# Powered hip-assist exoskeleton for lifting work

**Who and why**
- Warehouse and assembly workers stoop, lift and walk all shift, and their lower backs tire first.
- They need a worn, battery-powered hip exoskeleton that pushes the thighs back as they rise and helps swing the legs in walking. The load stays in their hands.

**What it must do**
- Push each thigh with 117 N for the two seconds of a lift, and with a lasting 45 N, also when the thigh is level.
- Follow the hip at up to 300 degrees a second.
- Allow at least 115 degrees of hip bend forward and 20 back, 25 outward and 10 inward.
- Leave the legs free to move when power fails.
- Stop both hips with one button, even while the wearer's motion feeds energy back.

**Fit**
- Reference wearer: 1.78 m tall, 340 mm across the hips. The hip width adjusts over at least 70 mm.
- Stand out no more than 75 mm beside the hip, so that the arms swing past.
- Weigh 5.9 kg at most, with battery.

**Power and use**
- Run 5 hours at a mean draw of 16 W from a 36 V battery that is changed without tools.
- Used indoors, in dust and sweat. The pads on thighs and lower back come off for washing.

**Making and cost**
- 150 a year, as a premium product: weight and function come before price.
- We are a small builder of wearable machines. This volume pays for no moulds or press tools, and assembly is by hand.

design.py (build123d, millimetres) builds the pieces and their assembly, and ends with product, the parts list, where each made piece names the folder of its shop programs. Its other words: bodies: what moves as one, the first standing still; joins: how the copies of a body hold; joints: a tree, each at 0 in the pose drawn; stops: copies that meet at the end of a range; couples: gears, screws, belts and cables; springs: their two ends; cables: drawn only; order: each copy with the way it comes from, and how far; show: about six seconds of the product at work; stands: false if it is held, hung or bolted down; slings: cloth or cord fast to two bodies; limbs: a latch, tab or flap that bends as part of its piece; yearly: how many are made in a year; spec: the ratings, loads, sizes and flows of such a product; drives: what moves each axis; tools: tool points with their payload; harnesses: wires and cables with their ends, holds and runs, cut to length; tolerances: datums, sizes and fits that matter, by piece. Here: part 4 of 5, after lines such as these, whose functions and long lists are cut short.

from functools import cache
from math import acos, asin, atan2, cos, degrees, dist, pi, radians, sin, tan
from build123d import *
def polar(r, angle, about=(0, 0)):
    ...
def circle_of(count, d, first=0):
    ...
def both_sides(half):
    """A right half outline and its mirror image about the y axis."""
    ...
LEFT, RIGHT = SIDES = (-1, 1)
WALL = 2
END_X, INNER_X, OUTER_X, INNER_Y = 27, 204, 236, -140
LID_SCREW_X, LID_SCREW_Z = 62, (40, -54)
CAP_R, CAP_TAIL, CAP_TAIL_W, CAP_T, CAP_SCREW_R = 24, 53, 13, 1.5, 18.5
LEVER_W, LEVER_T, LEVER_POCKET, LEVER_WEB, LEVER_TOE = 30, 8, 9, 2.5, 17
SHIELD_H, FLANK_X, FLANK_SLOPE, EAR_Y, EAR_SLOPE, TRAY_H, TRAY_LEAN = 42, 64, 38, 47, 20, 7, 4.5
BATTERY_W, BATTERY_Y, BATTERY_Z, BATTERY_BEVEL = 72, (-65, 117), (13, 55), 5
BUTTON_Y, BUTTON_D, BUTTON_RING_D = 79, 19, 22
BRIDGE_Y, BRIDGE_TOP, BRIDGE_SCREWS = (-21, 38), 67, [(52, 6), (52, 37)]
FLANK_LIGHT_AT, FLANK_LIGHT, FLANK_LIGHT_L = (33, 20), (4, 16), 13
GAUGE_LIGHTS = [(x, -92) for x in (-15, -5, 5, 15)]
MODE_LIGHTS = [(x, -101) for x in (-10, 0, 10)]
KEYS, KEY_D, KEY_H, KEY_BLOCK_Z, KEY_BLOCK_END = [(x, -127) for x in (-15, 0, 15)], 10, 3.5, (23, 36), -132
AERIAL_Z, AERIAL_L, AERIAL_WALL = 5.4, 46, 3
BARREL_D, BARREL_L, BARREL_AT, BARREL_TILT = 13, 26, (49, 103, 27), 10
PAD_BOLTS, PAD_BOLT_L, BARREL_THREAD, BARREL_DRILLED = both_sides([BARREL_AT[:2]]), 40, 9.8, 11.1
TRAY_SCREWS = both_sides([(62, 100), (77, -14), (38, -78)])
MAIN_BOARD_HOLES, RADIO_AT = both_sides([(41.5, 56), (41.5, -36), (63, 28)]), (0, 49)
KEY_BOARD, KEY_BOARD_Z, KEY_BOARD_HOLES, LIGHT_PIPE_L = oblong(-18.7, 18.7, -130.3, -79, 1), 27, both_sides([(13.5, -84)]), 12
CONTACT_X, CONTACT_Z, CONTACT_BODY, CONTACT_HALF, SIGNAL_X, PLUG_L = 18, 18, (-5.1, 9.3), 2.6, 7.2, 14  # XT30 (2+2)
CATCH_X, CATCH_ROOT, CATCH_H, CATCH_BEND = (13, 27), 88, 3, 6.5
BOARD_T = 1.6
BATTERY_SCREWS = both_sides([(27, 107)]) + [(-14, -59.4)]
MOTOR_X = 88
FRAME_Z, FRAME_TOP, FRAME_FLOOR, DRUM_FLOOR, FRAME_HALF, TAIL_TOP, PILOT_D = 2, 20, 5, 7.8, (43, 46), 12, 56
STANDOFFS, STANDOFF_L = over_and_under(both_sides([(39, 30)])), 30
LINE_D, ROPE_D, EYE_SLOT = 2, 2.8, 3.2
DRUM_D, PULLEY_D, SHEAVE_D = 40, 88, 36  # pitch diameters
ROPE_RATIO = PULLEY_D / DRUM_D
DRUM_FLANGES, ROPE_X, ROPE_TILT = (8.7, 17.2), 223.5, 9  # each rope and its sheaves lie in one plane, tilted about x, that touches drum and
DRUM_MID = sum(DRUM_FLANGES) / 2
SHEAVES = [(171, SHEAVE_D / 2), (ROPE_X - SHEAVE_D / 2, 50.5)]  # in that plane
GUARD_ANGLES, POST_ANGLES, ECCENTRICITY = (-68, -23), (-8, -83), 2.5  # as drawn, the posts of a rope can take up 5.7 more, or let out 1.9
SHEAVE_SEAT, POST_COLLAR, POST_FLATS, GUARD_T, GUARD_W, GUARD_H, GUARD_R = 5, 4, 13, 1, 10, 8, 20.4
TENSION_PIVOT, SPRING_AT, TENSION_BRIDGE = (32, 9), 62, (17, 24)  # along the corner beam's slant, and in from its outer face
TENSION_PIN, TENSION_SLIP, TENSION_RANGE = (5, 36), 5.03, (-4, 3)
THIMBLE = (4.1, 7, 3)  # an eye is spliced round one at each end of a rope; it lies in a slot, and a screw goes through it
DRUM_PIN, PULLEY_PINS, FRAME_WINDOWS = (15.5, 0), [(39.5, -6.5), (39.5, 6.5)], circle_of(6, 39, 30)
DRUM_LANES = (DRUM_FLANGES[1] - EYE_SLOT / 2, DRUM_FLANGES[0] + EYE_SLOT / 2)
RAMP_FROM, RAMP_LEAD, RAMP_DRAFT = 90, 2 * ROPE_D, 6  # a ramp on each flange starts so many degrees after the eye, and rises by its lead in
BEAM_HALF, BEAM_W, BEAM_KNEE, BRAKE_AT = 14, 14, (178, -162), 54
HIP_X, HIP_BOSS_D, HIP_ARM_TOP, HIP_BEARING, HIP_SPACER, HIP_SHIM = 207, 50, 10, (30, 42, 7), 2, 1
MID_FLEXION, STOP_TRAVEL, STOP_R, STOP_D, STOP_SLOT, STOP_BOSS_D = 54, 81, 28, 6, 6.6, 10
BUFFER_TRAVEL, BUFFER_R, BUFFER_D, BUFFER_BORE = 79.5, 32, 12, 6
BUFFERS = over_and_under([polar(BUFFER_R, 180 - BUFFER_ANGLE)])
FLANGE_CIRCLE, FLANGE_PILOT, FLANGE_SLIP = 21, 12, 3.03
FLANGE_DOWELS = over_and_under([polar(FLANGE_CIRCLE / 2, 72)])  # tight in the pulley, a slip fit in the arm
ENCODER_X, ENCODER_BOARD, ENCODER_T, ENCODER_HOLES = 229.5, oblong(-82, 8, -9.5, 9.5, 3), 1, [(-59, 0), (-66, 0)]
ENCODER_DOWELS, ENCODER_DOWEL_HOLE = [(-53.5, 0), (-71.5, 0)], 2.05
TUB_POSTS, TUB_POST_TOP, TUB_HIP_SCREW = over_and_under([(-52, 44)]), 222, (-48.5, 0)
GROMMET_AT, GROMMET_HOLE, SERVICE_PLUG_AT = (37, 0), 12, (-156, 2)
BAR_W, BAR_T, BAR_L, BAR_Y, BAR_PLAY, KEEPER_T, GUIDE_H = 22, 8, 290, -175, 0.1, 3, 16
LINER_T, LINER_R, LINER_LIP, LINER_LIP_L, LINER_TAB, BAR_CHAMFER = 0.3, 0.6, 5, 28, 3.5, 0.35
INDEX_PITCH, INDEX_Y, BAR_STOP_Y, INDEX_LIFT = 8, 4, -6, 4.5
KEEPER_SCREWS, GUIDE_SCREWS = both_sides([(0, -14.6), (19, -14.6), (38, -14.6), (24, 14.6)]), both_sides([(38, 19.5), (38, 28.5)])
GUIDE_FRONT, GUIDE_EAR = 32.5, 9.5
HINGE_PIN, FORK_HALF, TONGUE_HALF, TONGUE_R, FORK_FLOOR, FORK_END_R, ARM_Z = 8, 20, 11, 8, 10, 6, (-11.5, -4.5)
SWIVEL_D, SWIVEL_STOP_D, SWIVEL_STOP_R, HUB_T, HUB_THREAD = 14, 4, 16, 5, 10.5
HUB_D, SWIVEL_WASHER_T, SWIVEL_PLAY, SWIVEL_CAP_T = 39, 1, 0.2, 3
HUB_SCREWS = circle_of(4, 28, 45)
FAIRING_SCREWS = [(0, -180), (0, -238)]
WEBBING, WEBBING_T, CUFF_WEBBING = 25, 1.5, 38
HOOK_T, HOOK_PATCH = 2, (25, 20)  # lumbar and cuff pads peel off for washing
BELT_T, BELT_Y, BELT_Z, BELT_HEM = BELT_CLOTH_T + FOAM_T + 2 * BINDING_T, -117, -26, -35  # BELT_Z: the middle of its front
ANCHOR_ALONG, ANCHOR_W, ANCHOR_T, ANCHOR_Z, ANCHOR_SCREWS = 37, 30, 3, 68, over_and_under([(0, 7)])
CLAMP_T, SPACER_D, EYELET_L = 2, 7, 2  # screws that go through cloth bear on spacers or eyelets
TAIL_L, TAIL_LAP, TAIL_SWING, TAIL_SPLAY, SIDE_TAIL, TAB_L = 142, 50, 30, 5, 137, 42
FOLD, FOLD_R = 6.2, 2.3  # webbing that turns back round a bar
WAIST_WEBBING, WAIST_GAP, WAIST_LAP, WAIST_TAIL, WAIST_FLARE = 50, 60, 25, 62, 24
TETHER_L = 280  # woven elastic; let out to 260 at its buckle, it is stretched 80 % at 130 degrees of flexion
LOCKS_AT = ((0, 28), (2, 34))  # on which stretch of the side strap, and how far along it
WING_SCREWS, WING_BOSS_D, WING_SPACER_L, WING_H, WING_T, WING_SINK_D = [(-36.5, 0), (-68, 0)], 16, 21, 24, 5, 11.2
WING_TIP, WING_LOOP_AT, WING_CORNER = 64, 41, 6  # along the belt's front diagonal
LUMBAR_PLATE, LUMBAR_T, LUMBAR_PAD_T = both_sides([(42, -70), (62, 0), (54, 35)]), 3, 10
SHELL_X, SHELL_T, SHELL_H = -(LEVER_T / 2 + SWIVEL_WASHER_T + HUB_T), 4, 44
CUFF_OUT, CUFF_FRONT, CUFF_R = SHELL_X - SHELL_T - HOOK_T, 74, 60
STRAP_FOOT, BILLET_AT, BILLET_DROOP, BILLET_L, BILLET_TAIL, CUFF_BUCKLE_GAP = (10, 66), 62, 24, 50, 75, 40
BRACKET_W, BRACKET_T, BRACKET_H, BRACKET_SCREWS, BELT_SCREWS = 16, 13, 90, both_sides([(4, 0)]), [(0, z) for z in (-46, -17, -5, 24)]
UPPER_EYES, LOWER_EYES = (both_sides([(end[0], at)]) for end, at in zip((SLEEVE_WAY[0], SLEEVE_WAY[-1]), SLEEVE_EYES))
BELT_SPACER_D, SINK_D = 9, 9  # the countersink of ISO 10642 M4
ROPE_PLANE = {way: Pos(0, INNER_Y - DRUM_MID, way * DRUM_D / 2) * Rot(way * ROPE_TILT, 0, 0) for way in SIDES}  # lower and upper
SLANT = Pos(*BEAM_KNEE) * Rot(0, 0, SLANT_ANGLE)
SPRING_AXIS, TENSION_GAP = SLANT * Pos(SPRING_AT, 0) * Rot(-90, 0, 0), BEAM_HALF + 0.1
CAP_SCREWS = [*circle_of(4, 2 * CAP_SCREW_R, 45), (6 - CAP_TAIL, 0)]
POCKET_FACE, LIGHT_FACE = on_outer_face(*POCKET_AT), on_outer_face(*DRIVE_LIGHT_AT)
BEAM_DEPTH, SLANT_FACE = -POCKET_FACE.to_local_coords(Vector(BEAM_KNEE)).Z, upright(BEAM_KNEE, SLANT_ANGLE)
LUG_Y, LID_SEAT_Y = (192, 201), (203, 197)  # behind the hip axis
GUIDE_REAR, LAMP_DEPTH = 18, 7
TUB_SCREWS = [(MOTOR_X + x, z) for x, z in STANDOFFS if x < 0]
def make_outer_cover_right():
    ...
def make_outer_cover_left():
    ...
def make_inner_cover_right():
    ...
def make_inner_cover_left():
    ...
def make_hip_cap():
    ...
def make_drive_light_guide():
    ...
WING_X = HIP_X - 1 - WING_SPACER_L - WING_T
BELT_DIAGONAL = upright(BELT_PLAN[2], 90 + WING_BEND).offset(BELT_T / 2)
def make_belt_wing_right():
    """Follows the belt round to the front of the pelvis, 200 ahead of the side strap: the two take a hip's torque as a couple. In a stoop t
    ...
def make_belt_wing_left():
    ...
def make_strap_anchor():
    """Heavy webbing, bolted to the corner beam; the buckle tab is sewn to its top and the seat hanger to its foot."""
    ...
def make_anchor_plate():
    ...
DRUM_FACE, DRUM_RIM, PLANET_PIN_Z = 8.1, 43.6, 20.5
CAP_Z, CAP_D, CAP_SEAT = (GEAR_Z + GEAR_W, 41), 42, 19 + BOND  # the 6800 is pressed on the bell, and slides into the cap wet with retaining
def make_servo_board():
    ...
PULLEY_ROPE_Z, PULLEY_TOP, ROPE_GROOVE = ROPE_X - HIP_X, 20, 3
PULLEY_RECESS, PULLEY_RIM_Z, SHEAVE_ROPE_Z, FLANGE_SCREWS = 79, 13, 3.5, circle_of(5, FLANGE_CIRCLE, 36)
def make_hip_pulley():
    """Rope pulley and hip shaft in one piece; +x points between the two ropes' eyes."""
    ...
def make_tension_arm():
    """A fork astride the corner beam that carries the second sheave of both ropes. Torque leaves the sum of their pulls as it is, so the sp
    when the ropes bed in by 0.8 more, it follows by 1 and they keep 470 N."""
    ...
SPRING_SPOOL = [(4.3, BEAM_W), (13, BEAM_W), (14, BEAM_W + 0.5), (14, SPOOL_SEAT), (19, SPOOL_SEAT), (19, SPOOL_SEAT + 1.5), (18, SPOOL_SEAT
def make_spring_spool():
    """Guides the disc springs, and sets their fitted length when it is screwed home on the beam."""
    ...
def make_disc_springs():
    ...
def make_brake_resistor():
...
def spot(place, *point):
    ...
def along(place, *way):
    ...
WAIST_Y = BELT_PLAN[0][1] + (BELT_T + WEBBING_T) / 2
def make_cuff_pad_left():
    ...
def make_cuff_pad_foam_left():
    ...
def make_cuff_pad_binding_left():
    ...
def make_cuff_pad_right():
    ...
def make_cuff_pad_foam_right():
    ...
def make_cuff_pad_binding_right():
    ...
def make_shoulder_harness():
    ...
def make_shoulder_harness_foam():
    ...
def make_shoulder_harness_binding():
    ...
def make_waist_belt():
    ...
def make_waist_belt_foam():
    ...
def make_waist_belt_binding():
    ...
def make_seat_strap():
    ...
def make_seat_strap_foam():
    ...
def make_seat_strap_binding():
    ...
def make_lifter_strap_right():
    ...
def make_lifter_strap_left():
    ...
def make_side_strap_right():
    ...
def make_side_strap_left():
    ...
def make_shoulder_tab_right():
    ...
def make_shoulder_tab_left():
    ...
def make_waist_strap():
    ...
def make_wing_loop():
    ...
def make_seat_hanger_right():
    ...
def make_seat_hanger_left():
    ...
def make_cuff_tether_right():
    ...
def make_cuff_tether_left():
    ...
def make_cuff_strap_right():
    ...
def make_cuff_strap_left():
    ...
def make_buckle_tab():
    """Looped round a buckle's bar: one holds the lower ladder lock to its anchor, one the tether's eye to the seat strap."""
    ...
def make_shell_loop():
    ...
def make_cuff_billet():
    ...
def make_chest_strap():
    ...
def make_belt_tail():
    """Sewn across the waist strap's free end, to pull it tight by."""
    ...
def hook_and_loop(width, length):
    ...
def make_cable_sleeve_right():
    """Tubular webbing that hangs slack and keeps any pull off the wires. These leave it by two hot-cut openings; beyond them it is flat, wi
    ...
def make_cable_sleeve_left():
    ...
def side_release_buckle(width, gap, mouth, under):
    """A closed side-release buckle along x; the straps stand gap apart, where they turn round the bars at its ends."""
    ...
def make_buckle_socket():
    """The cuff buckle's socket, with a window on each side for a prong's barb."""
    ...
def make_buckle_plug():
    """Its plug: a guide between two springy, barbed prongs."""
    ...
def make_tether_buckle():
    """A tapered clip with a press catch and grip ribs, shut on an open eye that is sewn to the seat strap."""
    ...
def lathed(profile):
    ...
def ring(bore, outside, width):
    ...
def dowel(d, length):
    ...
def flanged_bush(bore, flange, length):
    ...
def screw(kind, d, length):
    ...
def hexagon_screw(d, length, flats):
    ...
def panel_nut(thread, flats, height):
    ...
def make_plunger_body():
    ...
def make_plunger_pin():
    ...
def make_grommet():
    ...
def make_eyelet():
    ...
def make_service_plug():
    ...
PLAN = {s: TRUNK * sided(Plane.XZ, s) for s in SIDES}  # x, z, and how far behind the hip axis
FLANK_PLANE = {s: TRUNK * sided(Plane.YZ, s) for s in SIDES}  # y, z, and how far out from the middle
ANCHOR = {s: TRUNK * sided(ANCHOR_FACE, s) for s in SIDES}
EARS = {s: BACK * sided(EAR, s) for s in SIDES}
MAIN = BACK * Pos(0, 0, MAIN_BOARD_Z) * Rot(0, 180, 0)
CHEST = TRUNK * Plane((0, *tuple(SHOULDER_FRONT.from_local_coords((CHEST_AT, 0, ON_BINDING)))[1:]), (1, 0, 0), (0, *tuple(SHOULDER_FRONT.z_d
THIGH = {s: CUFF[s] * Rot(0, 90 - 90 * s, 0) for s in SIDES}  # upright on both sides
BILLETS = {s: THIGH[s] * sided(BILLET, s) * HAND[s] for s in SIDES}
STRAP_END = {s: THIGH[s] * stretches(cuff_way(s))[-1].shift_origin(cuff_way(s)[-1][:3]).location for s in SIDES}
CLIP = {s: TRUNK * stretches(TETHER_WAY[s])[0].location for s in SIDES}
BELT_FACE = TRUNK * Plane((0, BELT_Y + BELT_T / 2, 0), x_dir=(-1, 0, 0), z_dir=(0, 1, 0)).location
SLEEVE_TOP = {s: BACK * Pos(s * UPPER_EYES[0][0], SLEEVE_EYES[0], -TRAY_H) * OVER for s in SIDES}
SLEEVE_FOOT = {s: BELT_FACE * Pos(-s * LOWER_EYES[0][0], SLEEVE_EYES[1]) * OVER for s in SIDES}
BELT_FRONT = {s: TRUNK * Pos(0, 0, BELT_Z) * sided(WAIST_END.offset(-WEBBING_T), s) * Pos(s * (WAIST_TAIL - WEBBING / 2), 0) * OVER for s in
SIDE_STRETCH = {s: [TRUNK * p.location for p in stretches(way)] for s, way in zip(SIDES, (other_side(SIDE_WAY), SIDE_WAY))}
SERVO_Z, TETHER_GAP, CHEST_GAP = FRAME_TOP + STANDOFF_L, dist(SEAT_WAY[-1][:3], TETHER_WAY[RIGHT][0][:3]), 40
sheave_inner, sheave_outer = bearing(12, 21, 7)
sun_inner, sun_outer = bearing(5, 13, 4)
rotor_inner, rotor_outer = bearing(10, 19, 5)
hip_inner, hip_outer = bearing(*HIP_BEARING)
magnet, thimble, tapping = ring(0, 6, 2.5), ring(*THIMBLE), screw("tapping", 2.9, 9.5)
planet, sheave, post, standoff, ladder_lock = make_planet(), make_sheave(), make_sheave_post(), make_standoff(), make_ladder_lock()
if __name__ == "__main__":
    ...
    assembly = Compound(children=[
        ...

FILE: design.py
        *[MOTOR[s] * Pos(0, 0, 21.5) * sun_outer for s in SIDES],  # Sun bearing outer
        *[MOTOR[s] * Pos(0, 0, CAP_Z[1] - 5) * rotor_inner for s in SIDES],  # Rotor bearing inner
        *[MOTOR[s] * Pos(0, 0, CAP_Z[1] - 5) * rotor_outer for s in SIDES],  # Rotor bearing outer
        *[MOTOR[s] * Pos(*p, FRAME_TOP) * standoff for s in SIDES for p in STANDOFFS],  # Standoff
        *[MOTOR[s] * Pos(0, 0, SERVO_Z) * make_servo_board() for s in SIDES],  # Servo board
        *[MOTOR[s] * Pos(*p, SERVO_Z + BOARD_T) * screw("button", 3, 6) for s in SIDES for p in STANDOFFS],  # Servo board screw
        *[DRUM[s] * Pos(*DRUM_PIN, z - THIMBLE[2] / 2) * thimble for s in SIDES for z in DRUM_LANES],  # Drum thimble
        *[DRUM[s] * Pos(*DRUM_PIN, DRUM_FACE) * OVER * screw("set", 4, 12) for s in SIDES],  # Rope pin with thread lock
        *[PULLEY[s] * Pos(*p, PULLEY_ROPE_Z - THIMBLE[2] / 2) * thimble for s in SIDES for p in PULLEY_PINS],  # Pulley thimble
        *[PULLEY[s] * Pos(*p, PULLEY_TOP) * screw("button", 4, 8) for s in SIDES for p in PULLEY_PINS],  # Rope screw with thread lock
        *[at * SHEAVE_TOP * sheave for s in SIDES for at in IDLERS[s]],  # Sheave
        *[at * SHEAVE_TOP * sheave_inner for s in SIDES for at in IDLERS[s]],  # Sheave bearing inner
        *[at * SHEAVE_TOP * sheave_outer for s in SIDES for at in IDLERS[s]],  # Sheave bearing outer
        *[at * SHEAVE_TOP * Pos(0, 0, -POST_COLLAR) * post for s in SIDES for at in IDLERS[s]],  # Sheave post
        *[at * Pos(0, 0, GUARD_T - SHEAVE_SEAT) * ring(12.1, 14.5, SHEAVE_SEAT - GUARD_T - SHEAVE_ROPE_Z) for s in SIDES for at in IDLERS[s]],  # Sheave shim
        *[at * Pos(0, 0, -SHEAVE_SEAT) * make_rope_guard() for s in SIDES for at in GUARDS[s]],  # Rope guard
        *[at * Pos(ECCENTRICITY, 0, SHEAVE_ROPE_Z + POST_COLLAR) * hexagon_screw(5, 20, 8) for s in SIDES for at in IDLERS[s]],  # Sheave screw with thread lock
        *[DRIVE[s] * make_tension_arm() for s in SIDES],  # Tension arm
        *[DRIVE[s] * SLANT * Pos(*TENSION_PIVOT, -TENSION_PIN[1] / 2) * dowel(*TENSION_PIN) for s in SIDES],  # Tension pin
        *[DRIVE[s] * SPRING_AXIS * Pos(0, 0, TENSION_BRIDGE[1]) * make_disc_springs() for s in SIDES],  # Disc spring stack
        *[DRIVE[s] * SPRING_AXIS * make_spring_spool() for s in SIDES],  # Spring spool
        *[DRIVE[s] * SPRING_AXIS * Pos(0, 0, SPRING_SPOOL[-1][1]) * screw("button", 4, 30) for s in SIDES],  # Spool screw with thread lock
        *[DRIVE[s] * SLANT_FACE.location * Pos(BRAKE_AT, 0) * make_brake_resistor() for s in SIDES],  # Brake resistor
        *[DRIVE[s] * SLANT_FACE.location * Pos(BRAKE_AT, 0, 5) * screw("button", 3, 12) for s in SIDES],  # Resistor screw
        *[PULLEY[s] * make_hip_pulley() for s in SIDES],  # Hip pulley
        *[HIP[s] * Pos(0, 0, z) * hip_inner for s in SIDES for z in (0, HIP_BEARING[2] + HIP_SPACER)],  # Hip bearing inner
        *[HIP[s] * Pos(0, 0, z) * hip_outer for s in SIDES for z in (0, HIP_BEARING[2] + HIP_SPACER)],  # Hip bearing outer
        *[HIP[s] * Pos(0, 0, -HIP_SHIM) * ring(30.1, 33.5, HIP_SHIM) for s in SIDES],  # Preload shim
        *[HIP[s] * Pos(-STOP_R, 0) * dowel(STOP_D, 20) for s in SIDES],  # Stop pin
        *[PULLEY[s] * Pos(*p, PULLEY_RIM_Z) * ring(BUFFER_BORE, BUFFER_D, 4) for s in SIDES for p in BUFFERS],  # Stop buffer
        *[PULLEY[s] * Pos(0, 0, PULLEY_TOP - 2.5) * magnet for s in SIDES],  # Hip encoder magnet
        *[HIP[s] * Pos(0, 0, ENCODER_X - HIP_X) * make_encoder_board() for s in SIDES],  # Hip encoder board
        *[HIP[s] * Pos(*p, ENCODER_X - HIP_X + ENCODER_T) * screw("button", 2.5, 6) for s in SIDES for p in ENCODER_HOLES],  # Encoder screw
        *[HIP[s] * Pos(*p, ENCODER_X - HIP_X - 4.5) * dowel(2, 6) for s in SIDES for p in ENCODER_DOWELS],  # Encoder dowel
        *[GUIDE[s] * make_bar_guide() for s in SIDES],  # Bar guide
        *[GUIDE[s] * Pos(0, 0, -KEEPER_T) * make_bar_keeper() for s in SIDES],  # Bar keeper
        *[GUIDE[s] * Pos(*p) * screw("button", 3, 8) for s in SIDES for p in KEEPER_SCREWS],  # Keeper screw with thread lock
        *[GUIDE[s] * Pos(*p, -GUIDE_EAR) * OVER * screw("cap", 4, 16) for s in SIDES for p in GUIDE_SCREWS],  # Guide screw with thread lock
        *[GUIDE[s] * Pos(0, 0, -KEEPER_T - LINER_T - BAR_T / 2) * HAND[way] * make_slide_liner() for s in SIDES for way in SIDES],  # Slide liner
        *[GUIDE[s] * Pos(0, BAR_STOP_Y, -GUIDE_H - 0.5) * OVER * screw("set", 4, 8) for s in SIDES],  # Bar stop screw with thread lock
        *[GUIDE[s] * Pos(0, INDEX_Y, -GUIDE_H) * make_plunger_body() for s in SIDES],  # Index plunger
        *[GUIDE[s] * Pos(0, INDEX_Y, -GUIDE_H) * make_plunger_pin() for s in SIDES],  # Index pin
        TRUNK * make_inner_cover_left(),  # Inner cover left-1
        TRUNK * make_inner_cover_right(),  # Inner cover right-1
        TRUNK * make_outer_cover_left(),  # Outer cover left-1
        TRUNK * make_outer_cover_right(),  # Outer cover right-1
        *[PLAN[s] * Pos(s * x, z, -INNER_Y) * OVER * screw("button", 3, 8) for s in SIDES for x, z in TUB_SCREWS],  # Inner cover screw
        *[HIP[s] * Pos(*TUB_HIP_SCREW, INNER_X - HIP_X) * OVER * screw("button", 3, 8) for s in SIDES],  # Hip cover screw
        *[HIP[s] * Pos(*p, TUB_POST_TOP - 2 - HIP_X) * OVER * tapping for s in SIDES for p in TUB_POSTS],  # Seam screw
        *[PLAN[s] * Pos(s * LID_SCREW_X, LID_SCREW_Z[0], LUG_Y[1]) * lathed([(3, 0), (4, 0), (4, -6), (3, -6)]) for s in SIDES],  # Cover insert
        *[PLAN[s] * Pos(s * LID_SCREW_X, z, seat) * screw("button", 3, 10) for s in SIDES for z, seat in zip(LID_SCREW_Z, LID_SEAT_Y)],  # Outer cover screw
        *[TRUNK * sided(POCKET_FACE.offset(2 - BEAM_DEPTH), s) * screw("button", 3, 8) for s in SIDES],  # Corner screw
        *[HIP[s] * Pos(0, 0, OUTER_X - 1 - HIP_X) * make_hip_cap() for s in SIDES],  # Hip cap
        *[HIP[s] * Pos(*p, OUTER_X - 1 - HIP_X + CAP_T) * screw("tapping", 2.2, 6.5) for s in SIDES for p in CAP_SCREWS],  # Hip cap screw
        *[TRUNK * sided(LIGHT_FACE.offset(-3), s) * make_drive_light_guide() for s in SIDES],  # Drive light guide
        *[TRUNK * sided(LIGHT_FACE.offset(-LAMP_DEPTH), s) * lathed([(0, -0.6), (3.8, -0.6), (3.8, 1), (3, 1), (3, 3.8), (0, 3.8)]) for s in SIDES],  # Drive lamp
        *[PLAN[s] * Pos(s * GROMMET_AT[0], GROMMET_AT[1], -INNER_Y) * make_grommet() for s in SIDES],  # Grommet
        *[FLANK_PLANE[s] * Pos(s * SERVICE_PLUG_AT[0], SERVICE_PLUG_AT[1], END_X) * OVER * make_service_plug() for s in SIDES],  # Service plug
        TRUNK * make_belt_wing_left(),  # Belt wing left-1
        TRUNK * make_belt_wing_right(),  # Belt wing right-1
        *[HIP[s] * Pos(*p, -1 - WING_SPACER_L) * ring(5.3, WING_BOSS_D, WING_SPACER_L) for s in SIDES for p in WING_SCREWS],  # Wing spacer
        *[HIP[s] * Pos(*p, WING_X - HIP_X) * OVER * screw("sunk", 5, 35) for s in SIDES for p in WING_SCREWS],  # Belt wing screw with thread lock
        *[ANCHOR[s] * make_strap_anchor() for s in SIDES],  # Strap anchor
        *[ANCHOR[s] * Pos(*p) * ring(4.3, SPACER_D, ANCHOR_T) for s in SIDES for p in ANCHOR_SCREWS],  # Anchor spacer
        *[ANCHOR[s] * Pos(0, 0, ANCHOR_T) * make_anchor_plate() for s in SIDES],  # Anchor plate
        *[ANCHOR[s] * Pos(*p, ANCHOR_T + CLAMP_T) * screw("button", 4, 12) for s in SIDES for p in ANCHOR_SCREWS],  # Anchor screw with thread lock
        *[ARM[s] * make_output_arm() for s in SIDES],  # Output arm
        *[ARM[s] * Pos(*p, ARM_Z[0] + 4.5) * OVER * screw("cap", 4, 16) for s in SIDES for p in circle_of(5, FLANGE_CIRCLE, -90)],  # Flange screw with thread lock
        *[PULLEY[s] * Pos(*p, -4) * dowel(3, 10) for s in SIDES for p in FLANGE_DOWELS],  # Flange dowel
        *[LEVER[s] * Plane.XZ.offset(-FORK_HALF).location * dowel(HINGE_PIN, 2 * FORK_HALF) for s in SIDES],  # Hinge pin
        *[LEVER[s] * make_thigh_lever() for s in SIDES],  # Thigh lever
        *[LEVER[s] * Rot(90 * way, 0, 0) * Pos(0, 0, TONGUE_HALF) * flanged_bush(HINGE_PIN, 15, 6.5) for s in SIDES for way in SIDES],  # Hinge bush
        *[LEVER[s] * make_lever_fairing() for s in SIDES],  # Lever fairing
        *[LEVER[s] * Plane.YZ.location * Pos(*p, LEVER_T / 2 - 3) * OVER * tapping for s in SIDES for p in FAIRING_SCREWS],  # Fairing screw
        *[HUB[s] * Pos(0, 0, HUB_T + SWIVEL_WASHER_T) * ring(SWIVEL_D + 0.04, SWIVEL_D + 2, LEVER_T) for s in SIDES],  # Swivel bush
        *[HUB[s] * make_cuff_hub() for s in SIDES],  # Cuff hub
        *[HUB[s] * Pos(0, SWIVEL_STOP_R) * dowel(SWIVEL_STOP_D, 18) for s in SIDES],  # Swivel stop pin
        *[HUB[s] * Pos(0, 0, z) * make_swivel_washer() for s in SIDES for z in (HUB_T, HUB_TOP - SWIVEL_WASHER_T)],  # Swivel washer

        *[HUB[s] * Pos(0, 0, HUB_TOP) * make_swivel_cap() for s in SIDES],  # Swivel cap
        *[HUB[s] * Pos(0, 0, HUB_TOP + SWIVEL_CAP_T) * screw("button", 5, 12) for s in SIDES],  # Swivel screw with thread lock
        *[CUFF[s] * make_thigh_shell() for s in SIDES],  # Thigh shell
        *[HUB[s] * Pos(*p, -SHELL_T) * OVER * screw("button", 4, 8) for s in SIDES for p in HUB_SCREWS],  # Shell screw with thread lock
        *[CUFF[s] * make_cuff_hook_and_loop() for s in SIDES],  # Cuff hook and loop
        *[CUFF[s] * Pos(SHELL_BEND[0] - WEBBING / 2 - 1, CUFF_FRONT) * Rot(0, 0, 90) * make_shell_loop() for s in SIDES],  # Shell loop
        THIGH[LEFT] * make_cuff_pad_left(),  # Cuff pad left-1
        THIGH[LEFT] * make_cuff_pad_foam_left(),  # Cuff pad foam left-1
        THIGH[LEFT] * make_cuff_pad_binding_left(),  # Cuff pad binding left-1
        THIGH[RIGHT] * make_cuff_pad_right(),  # Cuff pad right-1
        THIGH[RIGHT] * make_cuff_pad_foam_right(),  # Cuff pad foam right-1
        THIGH[RIGHT] * make_cuff_pad_binding_right(),  # Cuff pad binding right-1
        THIGH[LEFT] * make_cuff_strap_left(),  # Cuff strap left-1
        THIGH[RIGHT] * make_cuff_strap_right(),  # Cuff strap right-1
        *[BILLETS[s] * make_cuff_billet() for s in SIDES],  # Cuff billet
        *[BILLETS[s] * Pos(BILLET_L + CUFF_BUCKLE_GAP / 2, 0) * HAND[LEFT] * make_buckle_socket() for s in SIDES],  # Cuff buckle socket
        *[STRAP_END[s] * Pos(CUFF_BUCKLE_GAP / 2, 0) * make_buckle_plug() for s in SIDES],  # Cuff buckle plug
        BACK * make_shield(),  # Shield-1
        BACK * make_back_plate(),  # Back plate-1
        *[BACK * Pos(*p, -2.5) * OVER * tapping for p in TRAY_SCREWS],  # Back plate screw
        MAIN * make_main_board(),  # Main board-1
        *[MAIN * Pos(*p, BOARD_T) * tapping for p in MAIN_BOARD_HOLES],  # Main board screw
        BACK * make_key_block(),  # Key block-1
        BACK * Pos(0, 0, KEY_BOARD_Z) * make_key_board(),  # Key board-1
        *[BACK * Pos(*p, KEY_BLOCK_Z[0] + 1) * OVER * screw("tapping", 2.2, 13) for p in KEY_BOARD_HOLES],  # Key board screw
        *[BACK * Pos(*p, SHIELD_H) * lathed([(0, -LIGHT_PIPE_L), (3, -LIGHT_PIPE_L), (3, 0), (3.8, 0), (3, 0.6), (0, 0.6)]) for p in GAUGE_LIGHTS + MODE_LIGHTS],  # Light pipe
        *[BACK * sided(FLANK, s) * Pos(s * FLANK_LIGHT_AT[0] - FLANK_LIGHT[0] / 2, FLANK_LIGHT_AT[1]) * Plane.YZ.location * make_flank_light_guide() for s in SIDES],  # Flank light guide
        BACK * Pos(0, NECK_Y, AERIAL_Z) * Rot(-90, 0, 0) * make_aerial(),  # Aerial-1
        BACK * Pos(0, NECK_Y - AERIAL_WALL, AERIAL_Z) * Rot(90, 0, 0) * panel_nut(6.35, 8, 2),  # Aerial nut-1
        BACK * Pos(CONTACT_X, BATTERY_Y[0], CONTACT_Z) * Rot(90, 0, 0) * make_battery_contacts(),  # Battery contacts-1
        BACK * make_battery_bridge(),  # Battery bridge-1
        *[BACK * Pos(*p, SHIELD_H + 2.5) * tapping for p in both_sides(BRIDGE_SCREWS)],  # Bridge screw
        EARS[LEFT] * make_ear_plate_left(),  # Ear plate left-1
        EARS[RIGHT] * make_ear_plate_right(),  # Ear plate right-1
        *[EARS[s] * Pos(s * x, y, 2.5) * tapping for s in SIDES for x, y in EAR_HOLES],  # Ear screw
        *[BACK * Pos(*p, BARREL_AT[2]) * Rot(-90 - BARREL_TILT, 0, 0) * make_barrel_nut() for p in PAD_BOLTS[::-1]],  # Barrel nut
        BACK * make_battery_case(),  # Battery case-1
        BACK * make_battery_base(),  # Battery base-1
        *[BACK * Pos(*p, BATTERY_Z[0] + 2.7) * OVER * tapping for p in BATTERY_SCREWS],  # Battery screw
        BACK * make_cell_pack(),  # Cell pack-1
        BACK * make_cell_cradle(),  # Cell cradle-1
        BACK * make_cell_pad(),  # Cell pad-1
        BACK * make_protection_board(),  # Protection board-1
        BACK * Pos(CONTACT_X, BATTERY_Y[0], CONTACT_Z) * Rot(90, 0, 0) * make_battery_plug(),  # Battery plug-1
        BACK * Pos(0, BUTTON_Y, BATTERY_Z[1]) * make_stop_switch(),  # Stop switch-1
        BACK * Pos(0, BUTTON_Y, BATTERY_Z[1]) * make_stop_button(),  # Stop button-1
        BACK * Pos(0, BUTTON_Y, BATTERY_Z[1] - WALL - 2.5) * panel_nut(BUTTON_D, 22, 2.5),  # Switch nut-1
        *[BACK * Pos(*p, -TRAY_H - EYELET_L) * ring(4.3, 12, EYELET_L) for p in PAD_BOLTS[::-1]],  # Harness spacer
        TRUNK * make_shoulder_harness(),  # Shoulder harness-1
        TRUNK * make_shoulder_harness_foam(),  # Shoulder harness foam-1
        TRUNK * make_shoulder_harness_binding(),  # Shoulder harness binding-1
        *[BACK * Pos(*p, -TRAY_H - EYELET_L) * OVER * make_eyelet() for p in PAD_BOLTS + UPPER_EYES],  # Harness eyelet
        *[BACK * Pos(*p, -TRAY_H - 2 * EYELET_L) * OVER * screw("button", 4, PAD_BOLT_L) for p in PAD_BOLTS[::-1]],  # Harness bolt with thread lock
        TRUNK * make_cable_sleeve_left(),  # Cable sleeve left-1
        TRUNK * make_cable_sleeve_right(),  # Cable sleeve right-1
        *[SLEEVE_TOP[s] * lathed([(4, 0), (5, 0), (5, -8), (4, -8)]) for s in SIDES],  # Sleeve insert
        *[at[s] * make_eyelet() for s in SIDES for at in (SLEEVE_TOP, SLEEVE_FOOT)],  # Sleeve eyelet
        *[SLEEVE_TOP[s] * Pos(0, 0, 2 * EYELET_L) * screw("button", 4, 12) for s in SIDES],  # Upper sleeve screw
        *[SLEEVE_FOOT[s] * Pos(0, 0, -LUMBAR_T) * OVER * screw("button", 4, 12) for s in SIDES],  # Lower sleeve screw
        *[SLEEVE_FOOT[s] * Pos(0, 0, EYELET_L) * panel_nut(4, 7, 5) for s in SIDES],  # Sleeve nut
        TRUNK * make_lifter_strap_left(),  # Lifter strap left-1
        TRUNK * make_lifter_strap_right(),  # Lifter strap right-1
        TRUNK * make_side_strap_left(),  # Side strap left-1
        TRUNK * make_side_strap_right(),  # Side strap right-1
        *[SIDE_STRETCH[s][k] * Pos(at, 0) * ladder_lock for s in SIDES for k, at in LOCKS_AT],  # Ladder lock
        TRUNK * make_shoulder_tab_left(),  # Shoulder tab left-1
        TRUNK * make_shoulder_tab_right(),  # Shoulder tab right-1
        *[CHEST * HAND[s] * Pos(CHEST_GAP / 2, 0) * make_chest_strap() for s in SIDES],  # Chest strap
        CHEST * side_release_buckle(WEBBING, CHEST_GAP, WEBBING_T, 3),  # Chest buckle-1
        TRUNK * make_waist_belt(),  # Waist belt-1
        TRUNK * make_waist_belt_foam(),  # Waist belt foam-1
        TRUNK * make_waist_belt_binding(),  # Waist belt binding-1
        *[BELT_FACE * Pos(*p, -BELT_T) * ring(4.3, BELT_SPACER_D, BELT_T) for p in BELT_SCREWS],  # Belt spacer
        BELT_FACE * make_lumbar_plate(),  # Lumbar plate-1
        *[BELT_FACE * Pos(*p, LUMBAR_T) * screw("sunk", 4, 20) for p in BELT_SCREWS],  # Belt screw with thread lock
        *[BELT_FACE * Pos(0, (a[1] + b[1]) / 2, LUMBAR_T) * hook_and_loop(*HOOK_PATCH) for a, b in zip(BELT_SCREWS[::2], BELT_SCREWS[1::2])],  # Lumbar hook and loop
        BELT_FACE * Pos(0, 0, LUMBAR_T + HOOK_T) * make_lumbar_pad(),  # Lumbar pad-1
        *[TRUNK * sided(BELT_DIAGONAL, s) * Pos(s * WING_LOOP_AT, BELT_Z) * Plane.YZ.location.inverse() * make_wing_loop() for s in SIDES],  # Wing loop
        *[TRUNK * Pos(0, 0, BELT_Z) * Rot(0, 90 - 90 * s, 0) * make_waist_strap() for s in SIDES],  # Waist strap
        *[BELT_FRONT[s] * Rot(0, 0, 90 - s * TAIL_SPLAY) * make_belt_tail() for s in SIDES],  # Belt tail
        TRUNK * Pos(0, WAIST_Y, BELT_Z) * Rot(-90, 0, 0) * side_release_buckle(WAIST_WEBBING, WAIST_GAP, WEBBING_T, 4),  # Waist buckle-1
        TRUNK * make_seat_strap(),  # Seat strap-1
        TRUNK * make_seat_strap_foam(),  # Seat strap foam-1
        TRUNK * make_seat_strap_binding(),  # Seat strap binding-1
        *[at * Pos(-TAB_L, 0) * make_buckle_tab() for s in SIDES for at in (SIDE_STRETCH[s][0] * Pos(LOCKS_AT[0][1] + FOLD_R - 10, 0), CLIP[s] * Pos(-TETHER_GAP, 0))],  # Buckle tab
        TRUNK * make_seat_hanger_left(),  # Seat hanger left-1
        TRUNK * make_seat_hanger_right(),  # Seat hanger right-1
        TRUNK * make_cuff_tether_left(),  # Cuff tether left-1
        TRUNK * make_cuff_tether_right(),  # Cuff tether right-1
        *[CLIP[s] * Pos(-TETHER_GAP / 2, 0) * make_tether_buckle() for s in SIDES],  # Tether buckle
    ])


# ---------------------------------------------------------------- product

WORD = {LEFT: "left", RIGHT: "right"}
ALU, GREY, DARK, BLACK, CLOTH = "aluminium 7075-T6", "#858a9b paint", "#565a66 paint", "#1f2026 plastic", "#1b1c21 fabric"
MADE = {  # material, finish
    (ALU, "aluminium"): ["Width bar", "Rear frame", "Corner beam", "Hip housing", "Gear housing", "Carrier drum", "Carrier cap", "Hip pulley", "Sheave", "Sheave post", "Bar keeper", "Barrel nut", "Tension arm", "Spring spool"],
    (ALU, "black anodised"): ["Bar guide", "Rotor bell", "Output arm", "Thigh lever", "Cuff hub", "Swivel cap", "Anchor plate", "Lumbar bracket"],
    ("aluminium 5052-H32", "black anodised"): ["Lumbar plate", "Thigh shell", "Belt wing left", "Belt wing right"],
    ("phosphor bronze", "tin"): ["Slide liner"],
    ("aluminium 5052-H32", "aluminium"): ["Rope guard", "Gear cover"],
    ("alloy steel 42CrMo4", "steel"): ["Ring gear", "Sun pinion", "Planet"],
    ("acetal (POM)", BLACK): ["Swivel washer"],
    ("foam", CLOTH): ["Lumbar pad", "Shoulder harness foam", "Waist belt foam", "Cuff pad foam left", "Cuff pad foam right"],  # faced with mesh
    ("foam", "#6b6d78 fabric"): ["Seat strap foam"],
    ("ASA", GREY): ["Outer cover left", "Outer cover right", "Shield"],
    ("ASA", "#6b6f7f paint"): ["Inner cover left", "Inner cover right"],
    ("ASA", BLACK): ["Back plate"],
    ("PA12", GREY): ["Lever fairing"],
    ("PA12", DARK): ["Battery bridge", "Hip cap"],
    ("PA12", BLACK): ["Battery case", "Battery base", "Cell cradle", "Ear plate left", "Ear plate right", "Key block"],
    ("acrylic", "#62ff8c plastic"): ["Drive light guide", "Flank light guide"],
    ("FR4", "green plastic"): ["Servo board", "Hip encoder board", "Main board", "Key board"],
    ("fabric", "#63656c fabric"): ["Lifter strap left", "Lifter strap right"],
    ("fabric", CLOTH): ["Strap anchor", "Shoulder harness", "Waist belt", "Seat strap", "Buckle tab", "Chest strap", "Waist strap", "Belt tail", "Wing loop", "Shell loop", "Cuff billet",
                        *(f"{name} {word}" for name in ("Cuff pad", "Cuff strap", "Shoulder tab", "Side strap", "Seat hanger") for word in WORD.values())],
}
CATALOGUE = {
    "ISO4762 M4x16": ["Beam screw", "Hip housing screw", "Guide screw with thread lock", "Flange screw with thread lock"], "ISO4762 M3x20": ["Gear housing screw"], "ISO4762 M3x16": ["Carrier screw with thread lock"],
    "ISO10642 M5x35": ["Belt wing screw with thread lock"], "ISO10642 M4x20": ["Belt screw with thread lock"], "ISO4026 M4x12": ["Rope pin with thread lock"],
    "ISO4017 M5x20": ["Sheave screw with thread lock"], "ISO7380 M4x30": ["Spool screw with thread lock"], "ISO7380 M5x12": ["Swivel screw with thread lock"], "ISO7380 M4x20": ["Bracket screw with thread lock"],
    "ISO7380 M4x40": ["Harness bolt with thread lock"], "ISO7380 M4x8": ["Shell screw with thread lock", "Rope screw with thread lock"],
    "ISO7380 M4x12": ["Anchor screw with thread lock", "Upper sleeve screw", "Lower sleeve screw"], "ISO10511 M4": ["Sleeve nut"],
    "ISO7380 M3x10": ["Outer cover screw"], "ISO7380 M3x8": ["Keeper screw with thread lock", "Inner cover screw", "Hip cover screw", "Corner screw"], "ISO7380 M3x6": ["Servo board screw"],
    "ISO7380 M2.5x6": ["Encoder screw"], "ISO4026 M4x8": ["Bar stop screw with thread lock"], "INSERT M3x6": ["Cover insert"], "INSERT M4x8": ["Sleeve insert"], "ISO7380 M3x12": ["Resistor screw"], "ISO2338 5x36": ["Tension pin"],
    "TAPPING 2.9x9.5": ["Seam screw", "Fairing screw", "Back plate screw", "Main board screw", "Bridge screw", "Ear screw", "Battery screw"],
    "TAPPING 2.2x6.5": ["Hip cap screw"], "TAPPING 2.2x13": ["Key board screw"],
    "ISO2338 4x16": ["Beam dowel", "Hip housing dowel"], "ISO2338 2x4": ["Ring key"], "ISO2338 3x10": ["Flange dowel"], "ISO2338 2x6": ["Encoder dowel"], "ISO2338 4x18": ["Swivel stop pin"], "ISO2338 8x40": ["Hinge pin"],
    "BEARING 6801": ["Drum bearing inner", "Drum bearing outer"],
    "BEARING 6800": ["Rotor bearing inner", "Rotor bearing outer"], "MAGNET 6x2.5": ["Motor encoder magnet", "Hip encoder magnet"],  # magnetised across
}


def unit(name, material, finish, grams, *threads):
    return {"bought": name, "material": material, "finish": finish, "grams": grams,
            "threads": [{"male": male, "d": d, "pitch": pitch, "from": [0, 0, a], "to": [0, 0, b]} for male, d, pitch, a, b in threads]}


MOTOR_NAME = "frameless outer-rotor brushless motor 8110, 36 slots 42 poles, 36 V, 0.27 Nm/A, 1.15 Nm rated, 2.8 Nm peak, with thermistor"
PLUNGER_NAME, SWITCH_NAME = "spring index plunger GN 822, M8 x 0.75, pin 4", "latching push switch 19 mm, two poles that open, red stop button, 36 V 3 A, 35 deep, with nut"
AERIAL_NAME = "2.4 GHz stub aerial on an SMA bulkhead with nut and U.FL lead"
HIP_BEARING_NAME = "sealed angular contact ball bearing 71806 AC-2RS 30x42x7, matched for light preload"
# Where both rings are pressed, the fits close a bearing by 0.013 to 0.019: these three have C3 clearance.
SHEAVE_BEARING_NAME = "sealed double-row ball bearing 3801-2RS 12x21x7, clearance C3"
CARRIER_BEARING_NAME = "sealed ball bearing 6708-2RS 40x50x6, clearance C3"
SUN_BEARING_NAME = "sealed ball bearing 695-2RS 5x13x4, clearance C3"
UNITS = {
    "Motor stator": unit(MOTOR_NAME, "steel", "copper", 150), "Motor rotor": unit(MOTOR_NAME, "steel", "blackened steel", 70),
    "Carrier bearing inner": unit(CARRIER_BEARING_NAME, "steel", "steel", 9), "Carrier bearing outer": unit(CARRIER_BEARING_NAME, "steel", "steel", 14),
    "Sun bearing inner": unit(SUN_BEARING_NAME, "steel", "steel", 0.7), "Sun bearing outer": unit(SUN_BEARING_NAME, "steel", "steel", 1.7),
    "Hip bearing inner": unit(HIP_BEARING_NAME, "steel", "steel", 9), "Hip bearing outer": unit(HIP_BEARING_NAME, "steel", "steel", 16),
    "Sheave bearing inner": unit(SHEAVE_BEARING_NAME, "steel", "steel", 3), "Sheave bearing outer": unit(SHEAVE_BEARING_NAME, "steel", "steel", 5),
    "Drive lamp": unit("green LED 3 mm with leads, 2.1 V 10 mA", "PC", "green plastic", 0.3),
    "Planet needle bearing": unit("drawn cup needle bearing HK0608 6x10x8", "steel", "steel", 2),
    **{name: unit("hardened ground dowel pin 6x20, h6", "steel", "steel", 4.4) for name in ("Planet pin", "Stop pin")},
    **{name: unit("hardened shim washer DIN 988 6x12x0.3", "steel", "steel", 0.2) for name in ("Front thrust washer", "Rear thrust washer")},
    "Sheave shim": unit("bearing shim ring 12x14.5x0.5", "steel", "steel", 0.2),
    "Preload shim": unit("ground shim ring 30x33.5x1, chosen from 0.80 to 1.40 by 0.01", "steel", "steel", 1.3),
    "Disc spring stack": unit("seven disc springs DIN 2093 C 28, 28x14.2x0.8, in series, free length 12.6, 800 N at 7.35", "spring steel", "blackened steel", 20),
    "Brake resistor": unit("thick film power resistor TO-247, 15 ohm 140 W, insulated back, with thermal paste", "PBT-GF30", "black plastic", 6),
    "Wing spacer": unit("round spacer 5.3x16x21", "aluminium", "black anodised", 10.1), **{f"{name} eyelet": unit("eyelet 4.3x7x2, rim 12", "brass", "nickel", 0.7) for name in ("Sleeve", "Harness")},
    "Cuff hook and loop": unit("self-adhesive hook tape with sew-on loop tape, 25 x 125", "fabric", CLOTH, 2.5), "Lumbar hook and loop": unit("self-adhesive hook and loop tape, 20 x 25", "fabric", CLOTH, 0.4),
    **{name: unit(f"polyester binding tape 25 wide, cut {length} long", "fabric", "#2c2d34 fabric", round(0.007 * length, 1))
       for name, length in (("Shoulder harness binding", 2800), ("Waist belt binding", 1920), ("Seat strap binding", 760), ("Cuff pad binding left", 1200), ("Cuff pad binding right", 1200))},
    **{f"Cuff tether {word}": unit(f"woven elastic webbing 25 x 1.5, 120 % stretch, 25 N at 80 %, cut {TETHER_L} long", "fabric", CLOTH, 7) for word in WORD.values()},
    "Anchor spacer": unit("round spacer 4.3x7x3", "stainless steel 304", "stainless steel", 0.6), "Belt spacer": unit("round spacer 4.3x9x9", "aluminium", "aluminium", 1.2),
    "Harness spacer": unit("round spacer 4.3x12x2", "aluminium", "aluminium", 0.5),
    **{name: unit("round thimble 4.1x7x3, in the locked eye splice of a pre-stretched 2 mm Dyneema DM20 rope", "stainless steel 304", "stainless steel", 0.6) for name in ("Drum thimble", "Pulley thimble")},
    "Stop buffer": unit("polyurethane tube 12 x 6, 90 Shore A, cut 4 long", "TPU", "#d9a520 plastic", 0.4),
    "Standoff": unit("hexagon standoff M3x30 male-female", "aluminium", "aluminium", 1.8, (True, 3, 0.5, 0, -6), (False, 3, 0.5, STANDOFF_L, STANDOFF_L - 7)),
    "Index plunger": unit(PLUNGER_NAME, "steel", "zinc steel", 5, (True, 8, 0.75, 0, 4.4)), "Index pin": unit(PLUNGER_NAME, "steel", "black plastic", 5),
    "Hinge bush": unit("flanged plain bush PAF 08075, 8x10x7.5, steel-backed PTFE", "steel", "steel", 2.3),
    "Swivel bush": unit("plain bush 14x16x8, self-lubricating polymer", "acetal (POM)", "dark grey plastic", 0.5),
    "Grommet": unit("cable grommet for a 12 mm hole", "rubber", "black rubber", 0.7),
    "Service plug": unit("blanking plug for a 12 mm hole", "rubber", "#565a66 plastic", 0.8),
    "Light pipe": unit(f"panel light pipe 3 x {LIGHT_PIPE_L}", "PC", "#62ff8c plastic", 0.1),
    "Aerial": unit(AERIAL_NAME, "brass", "nickel", 8, (True, 6.35, 0.7, 0, -8)), "Aerial nut": unit(AERIAL_NAME, "brass", "brass", 0.5, (False, 6.35, 0.7, 0, 2)),
    "Battery contacts": unit("XT30 (2+2) male cable connector, 15 A", "PA6", "yellow plastic", 1.5), "Battery plug": unit("XT30 (2+2) female cable connector, 15 A", "PA6", "yellow plastic", 2),
    "Cell pack": unit("lithium-ion battery, ten 18650 cells in fish-paper sleeves, welded in series, 36 V 2.8 Ah, 100 Wh, 25 A", "steel", "#3f78b5 plastic", 465),
    "Cell pad": unit("self-adhesive EVA foam pad 50x100x2.5", "foam", "black rubber", 1.3),
    "Protection board": unit("10S protection board (BMS) 20 A with balancer, thermistor and switch input, 60x32x8", "FR4", "green plastic", 26),
    "Stop switch": unit(SWITCH_NAME, "stainless steel 304", "chrome", 20, (True, BUTTON_D, 1, 0, -14)), "Stop button": unit(SWITCH_NAME, "PC", "#c0283c plastic", 1),
    "Switch nut": unit(SWITCH_NAME, "brass", "nickel", 3, (False, BUTTON_D, 1, 0, 2.5)),
    **{f"Cable sleeve {word}": unit("tubular polyester webbing, 24 mm flat, cut 500 long", "fabric", "#34363e fabric", 14) for word in WORD.values()},
    "Ladder lock": unit("ladder lock buckle for 25 mm webbing", "acetal (POM)", "black plastic", 3), "Tether buckle": unit("clip buckle with its eye, for 25 mm webbing", "acetal (POM)", "black plastic", 11),
    "Chest buckle": unit("short side-release buckle for 25 mm webbing", "acetal (POM)", "black plastic", 9),
    **{f"Cuff buckle {half}": unit(f"{half} of a side-release buckle for 38 mm webbing", "acetal (POM)", "black plastic", grams) for half, grams in (("socket", 9), ("plug", 7))},
    "Waist buckle": unit("side-release buckle for 50 mm webbing", "acetal (POM)", "black plastic", 32),
}

# What each moving link of one side carries, with the number of copies a side where it isn't one.
CARRIED = {
    "drive": ["Rear frame", "Corner beam", "Hip housing", "Beam screw", "Beam dowel", "Hip housing screw", "Hip housing dowel", "Gear housing", "Gear housing screw", "Ring gear", "Ring key", "Motor stator",
              "Carrier bearing outer", "Drum bearing outer", "Standoff", "Servo board", "Servo board screw", "Brake resistor", "Resistor screw", "Hip bearing outer", "Stop pin",
              "Hip encoder board", "Encoder screw", "Bar guide", "Bar keeper", "Keeper screw with thread lock", "Guide screw with thread lock", "Bar stop screw with thread lock", "Index plunger", "Inner cover", "Outer cover",
              "Inner cover screw", "Hip cover screw", "Seam screw", "Cover insert", "Outer cover screw", "Corner screw", "Hip cap", "Hip cap screw", "Drive light guide", "Drive lamp", "Grommet",
              "Service plug", "Strap anchor", "Anchor spacer", "Anchor plate", "Anchor screw with thread lock", "Side strap", "Ladder lock", "Shoulder tab", "Buckle tab", "Seat hanger", "Tether buckle",
              "Gear cover", "Tension pin", "Disc spring stack", "Spring spool", "Spool screw with thread lock", "Encoder dowel", "Slide liner", "Belt wing", "Wing spacer", "Belt wing screw with thread lock", "Wing loop"],
    "tension arm": ["Tension arm"],
    "index pin": ["Index pin"],
    "rotor": ["Motor rotor", "Rotor bell", "Sun pinion", "Motor encoder magnet", "Sun bearing inner", "Rotor bearing inner"],
    "drum": ["Carrier drum", "Carrier cap", "Carrier screw with thread lock", "Planet pin", "Carrier bearing inner", "Drum bearing inner", "Sun bearing outer", "Rotor bearing outer",
             "Front thrust washer", "Rear thrust washer", "Drum thimble", "Rope pin with thread lock"],
    "hip": ["Hip pulley", "Pulley thimble", "Rope screw with thread lock", "Hip bearing inner", "Preload shim", "Stop buffer", "Hip encoder magnet", "Output arm", "Flange screw with thread lock", "Flange dowel", "Hinge pin"],
    "lever": ["Thigh lever", "Hinge bush", "Lever fairing", "Fairing screw", "Swivel bush"],
    "cuff": ["Cuff hub", "Swivel stop pin", "Swivel washer", "Swivel cap", "Swivel screw with thread lock", "Thigh shell", "Shell screw with thread lock", "Cuff hook and loop", "Cuff pad", "Cuff pad foam", "Cuff pad binding",
             "Shell loop", "Cuff strap", "Cuff billet", "Cuff buckle socket", "Cuff buckle plug", "Cuff tether"],
}
A_SIDE = {"Beam screw": 4, "Beam dowel": 2, "Hip housing screw": 4, "Hip housing dowel": 2, "Gear housing screw": 4, "Carrier screw with thread lock": 3, "Planet pin": 3, "Planet": 3, "Planet needle bearing": 3,
          "Standoff": 4, "Servo board screw": 4, "Sheave": 4, "Sheave bearing inner": 4, "Sheave bearing outer": 4, "Sheave post": 4, "Sheave screw with thread lock": 4, "Hip bearing inner": 2, "Hip bearing outer": 2,
          "Ring key": 2, "Anchor spacer": 2, "Stop buffer": 2, "Encoder screw": 2, "Keeper screw with thread lock": 7, "Guide screw with thread lock": 4, "Inner cover screw": 2, "Seam screw": 2, "Outer cover screw": 2, "Hip cap screw": 5, "Anchor screw with thread lock": 2,
          "Flange screw with thread lock": 5, "Flange dowel": 2, "Hinge bush": 2, "Fairing screw": 2, "Shell screw with thread lock": 4, "Ear screw": 3, "Ladder lock": 2, "Swivel washer": 2, "Encoder dowel": 2,
          "Front thrust washer": 3, "Rear thrust washer": 3, "Drum thimble": 2, "Pulley thimble": 2, "Rope screw with thread lock": 2, "Sheave shim": 4, "Rope guard": 4, "Slide liner": 2, "Belt wing screw with thread lock": 2,
          "Wing spacer": 2, "Sleeve eyelet": 2, "Buckle tab": 2}
PIECES = {**{name: {"folder": name.lower().replace(" ", "_"), "material": material, "finish": finish} for (material, finish), names in MADE.items() for name in names},
          **{name: {"bought": size} for size, names in CATALOGUE.items() for name in names}, **UNITS}


def of(side, *pieces):
    """The copies of these pieces on one side."""
    copies = []
    for piece in pieces:
        count = A_SIDE.get(piece, 1)
        copies += [f"{piece}-{k + 1 + count * (side > 0)}" for k in range(count)] if piece in PIECES else [f"{piece} {WORD[side]}-1"]
    return copies


def every(piece, count):
    return [f"{piece}-{k + 1}" for k in range(count)]


def sewn_up(name):
    return [f"{name}{layer}-1" for layer in ("", " foam", " binding")]


def laid(copies):
    """Steps of the order for bands that are led into their place."""
    return [{"put": [copy], "in_place": "threaded"} for copy in copies]


def put(copies, place=None, way=(0, 0, 1), travel=60):
    """A step of the order: the copies come along way, given in that place's axes."""
    return {"put": copies} if place is None else {"put": copies, "from": along(place, *way), "travel": travel}


def aside(name, steps, *how):
    return [{"group": name, "steps": steps}, put([f"@{name}"], *how)]


def hinge(name, on, moves, place, way=(0, 0, 1), **more):
    return {"name": name, "type": "hinge", "on": on, "moves": moves, "at": place.position, "axis": along(place, *way), **more}


def rope(side, way):
    """The upper (1) or lower (-1) rope, from its eye in the drum round both sheaves to its eye in the hip pulley."""
    r, plane, lane = SHEAVE_D / 2, ROPE_PLANE[way], DRUM_LANES[way > 0] - DRUM_MID
    drum_turn, pin = PULLEY_TURN[side] * ROPE_RATIO, PULLEY_PINS[way > 0]
    at_pulley, arrives = PULLEY_TURN[side] + degrees(atan2(pin[1], pin[0])), way * (90 + ROPE_TILT)
    slant, path = degrees(atan2(SHEAVES[1][1] - SHEAVES[0][1], SHEAVES[1][0] - SHEAVES[0][0])), []
    for t in (k / 8 for k in range(9)):
        unwound = (270 + way * drum_turn) * t
        (x, z), (dx, dz) = (polar(size, drum_turn - way * (unwound + turn)) for size, turn in ((DRUM_D / 2, 0), (1, 90)))
        led = min(max(RAMP_LEAD * (unwound - RAMP_FROM) / 360, 0), abs(lane))
        path.append(((MOTOR_X + x, INNER_Y - DRUM_MID - lane - way * led, z), (dx, 0, dz)))
    for centre, headings in zip(SHEAVES, ((0, slant), (slant, 90))):
        path += [(spot(plane, *polar(r, heading - 90, centre)), along(plane, *polar(1, heading))) for heading in headings]
    for t in (k / 4 for k in range(5)):
        (y, z), (dy, dz) = (polar(size, arrives + (at_pulley - arrives) * t - turn) for size, turn in ((PULLEY_D / 2, 0), (1, 90 * way)))
        path.append(((ROPE_X, y, z), (0, dy, dz)))
    links = ["drum", *["drive"] * 10, *["tension arm"] * 2, *["drive"] * 4, "hip"]
    return {"d": ROPE_D, "finish": "#c9cbd0 fabric", "through": [[f"{WORD[side]} {link}", spot(DRIVE[side], *p), along(DRIVE[side], *d)] for link, (p, d) in zip(links, path)]}


UP, DOWN = (0, 0, 1), (0, 0, -1)
BATTERY = ["Battery case-1", "Battery base-1", *every("Battery screw", 3), "Cell pack-1", "Cell cradle-1", "Cell pad-1", "Protection board-1", "Battery plug-1", "Stop switch-1", "Stop button-1", "Switch nut-1"]
bodies = {"trunk": ["Width bar-1"], "battery": BATTERY}
joints = [{"name": "battery", "type": "slide", "on": "trunk", "moves": "battery", "at": spot(BACK, 0, 0, 30), "axis": along(BACK, 0, 1, 0), "range": [0, 110], "comes_out": True,
           "after": {"battery catch": CATCH_BEND}, "holds_by": "hand"}]  # the catch holds it when it is home, the hand on its way in and out
joins = [["Battery contacts-1", "Shield-1", "glue"], ["Protection board-1", "Battery base-1", "glue"], ["Cell cradle-1", "Battery base-1", "glue"], ["Cell pack-1", "Cell cradle-1", "glue"], ["Battery plug-1", "Battery base-1", "glue"],
         *([pipe, "Shield-1", "glue"] for pipe in every("Light pipe", 7)), ["Cell pad-1", "Battery case-1", "glue"], ["Cuff buckle plug-1", "Cuff buckle socket-1", "snap"],
         *([tape, f"Lumbar {other}-1", "glue"] for tape in every("Lumbar hook and loop", 2) for other in ("plate", "pad")),
         *([f"{name} {layer}-1", f"{name}-1", how] for name in ("Shoulder harness", "Waist belt", "Seat strap") for layer, how in (("foam", "glue"), ("binding", "sew")))]
couples, stops, springs, slings, ropes, drives, drive_steps, cover_steps, leg_steps, strap_steps = ([] for _ in range(10))
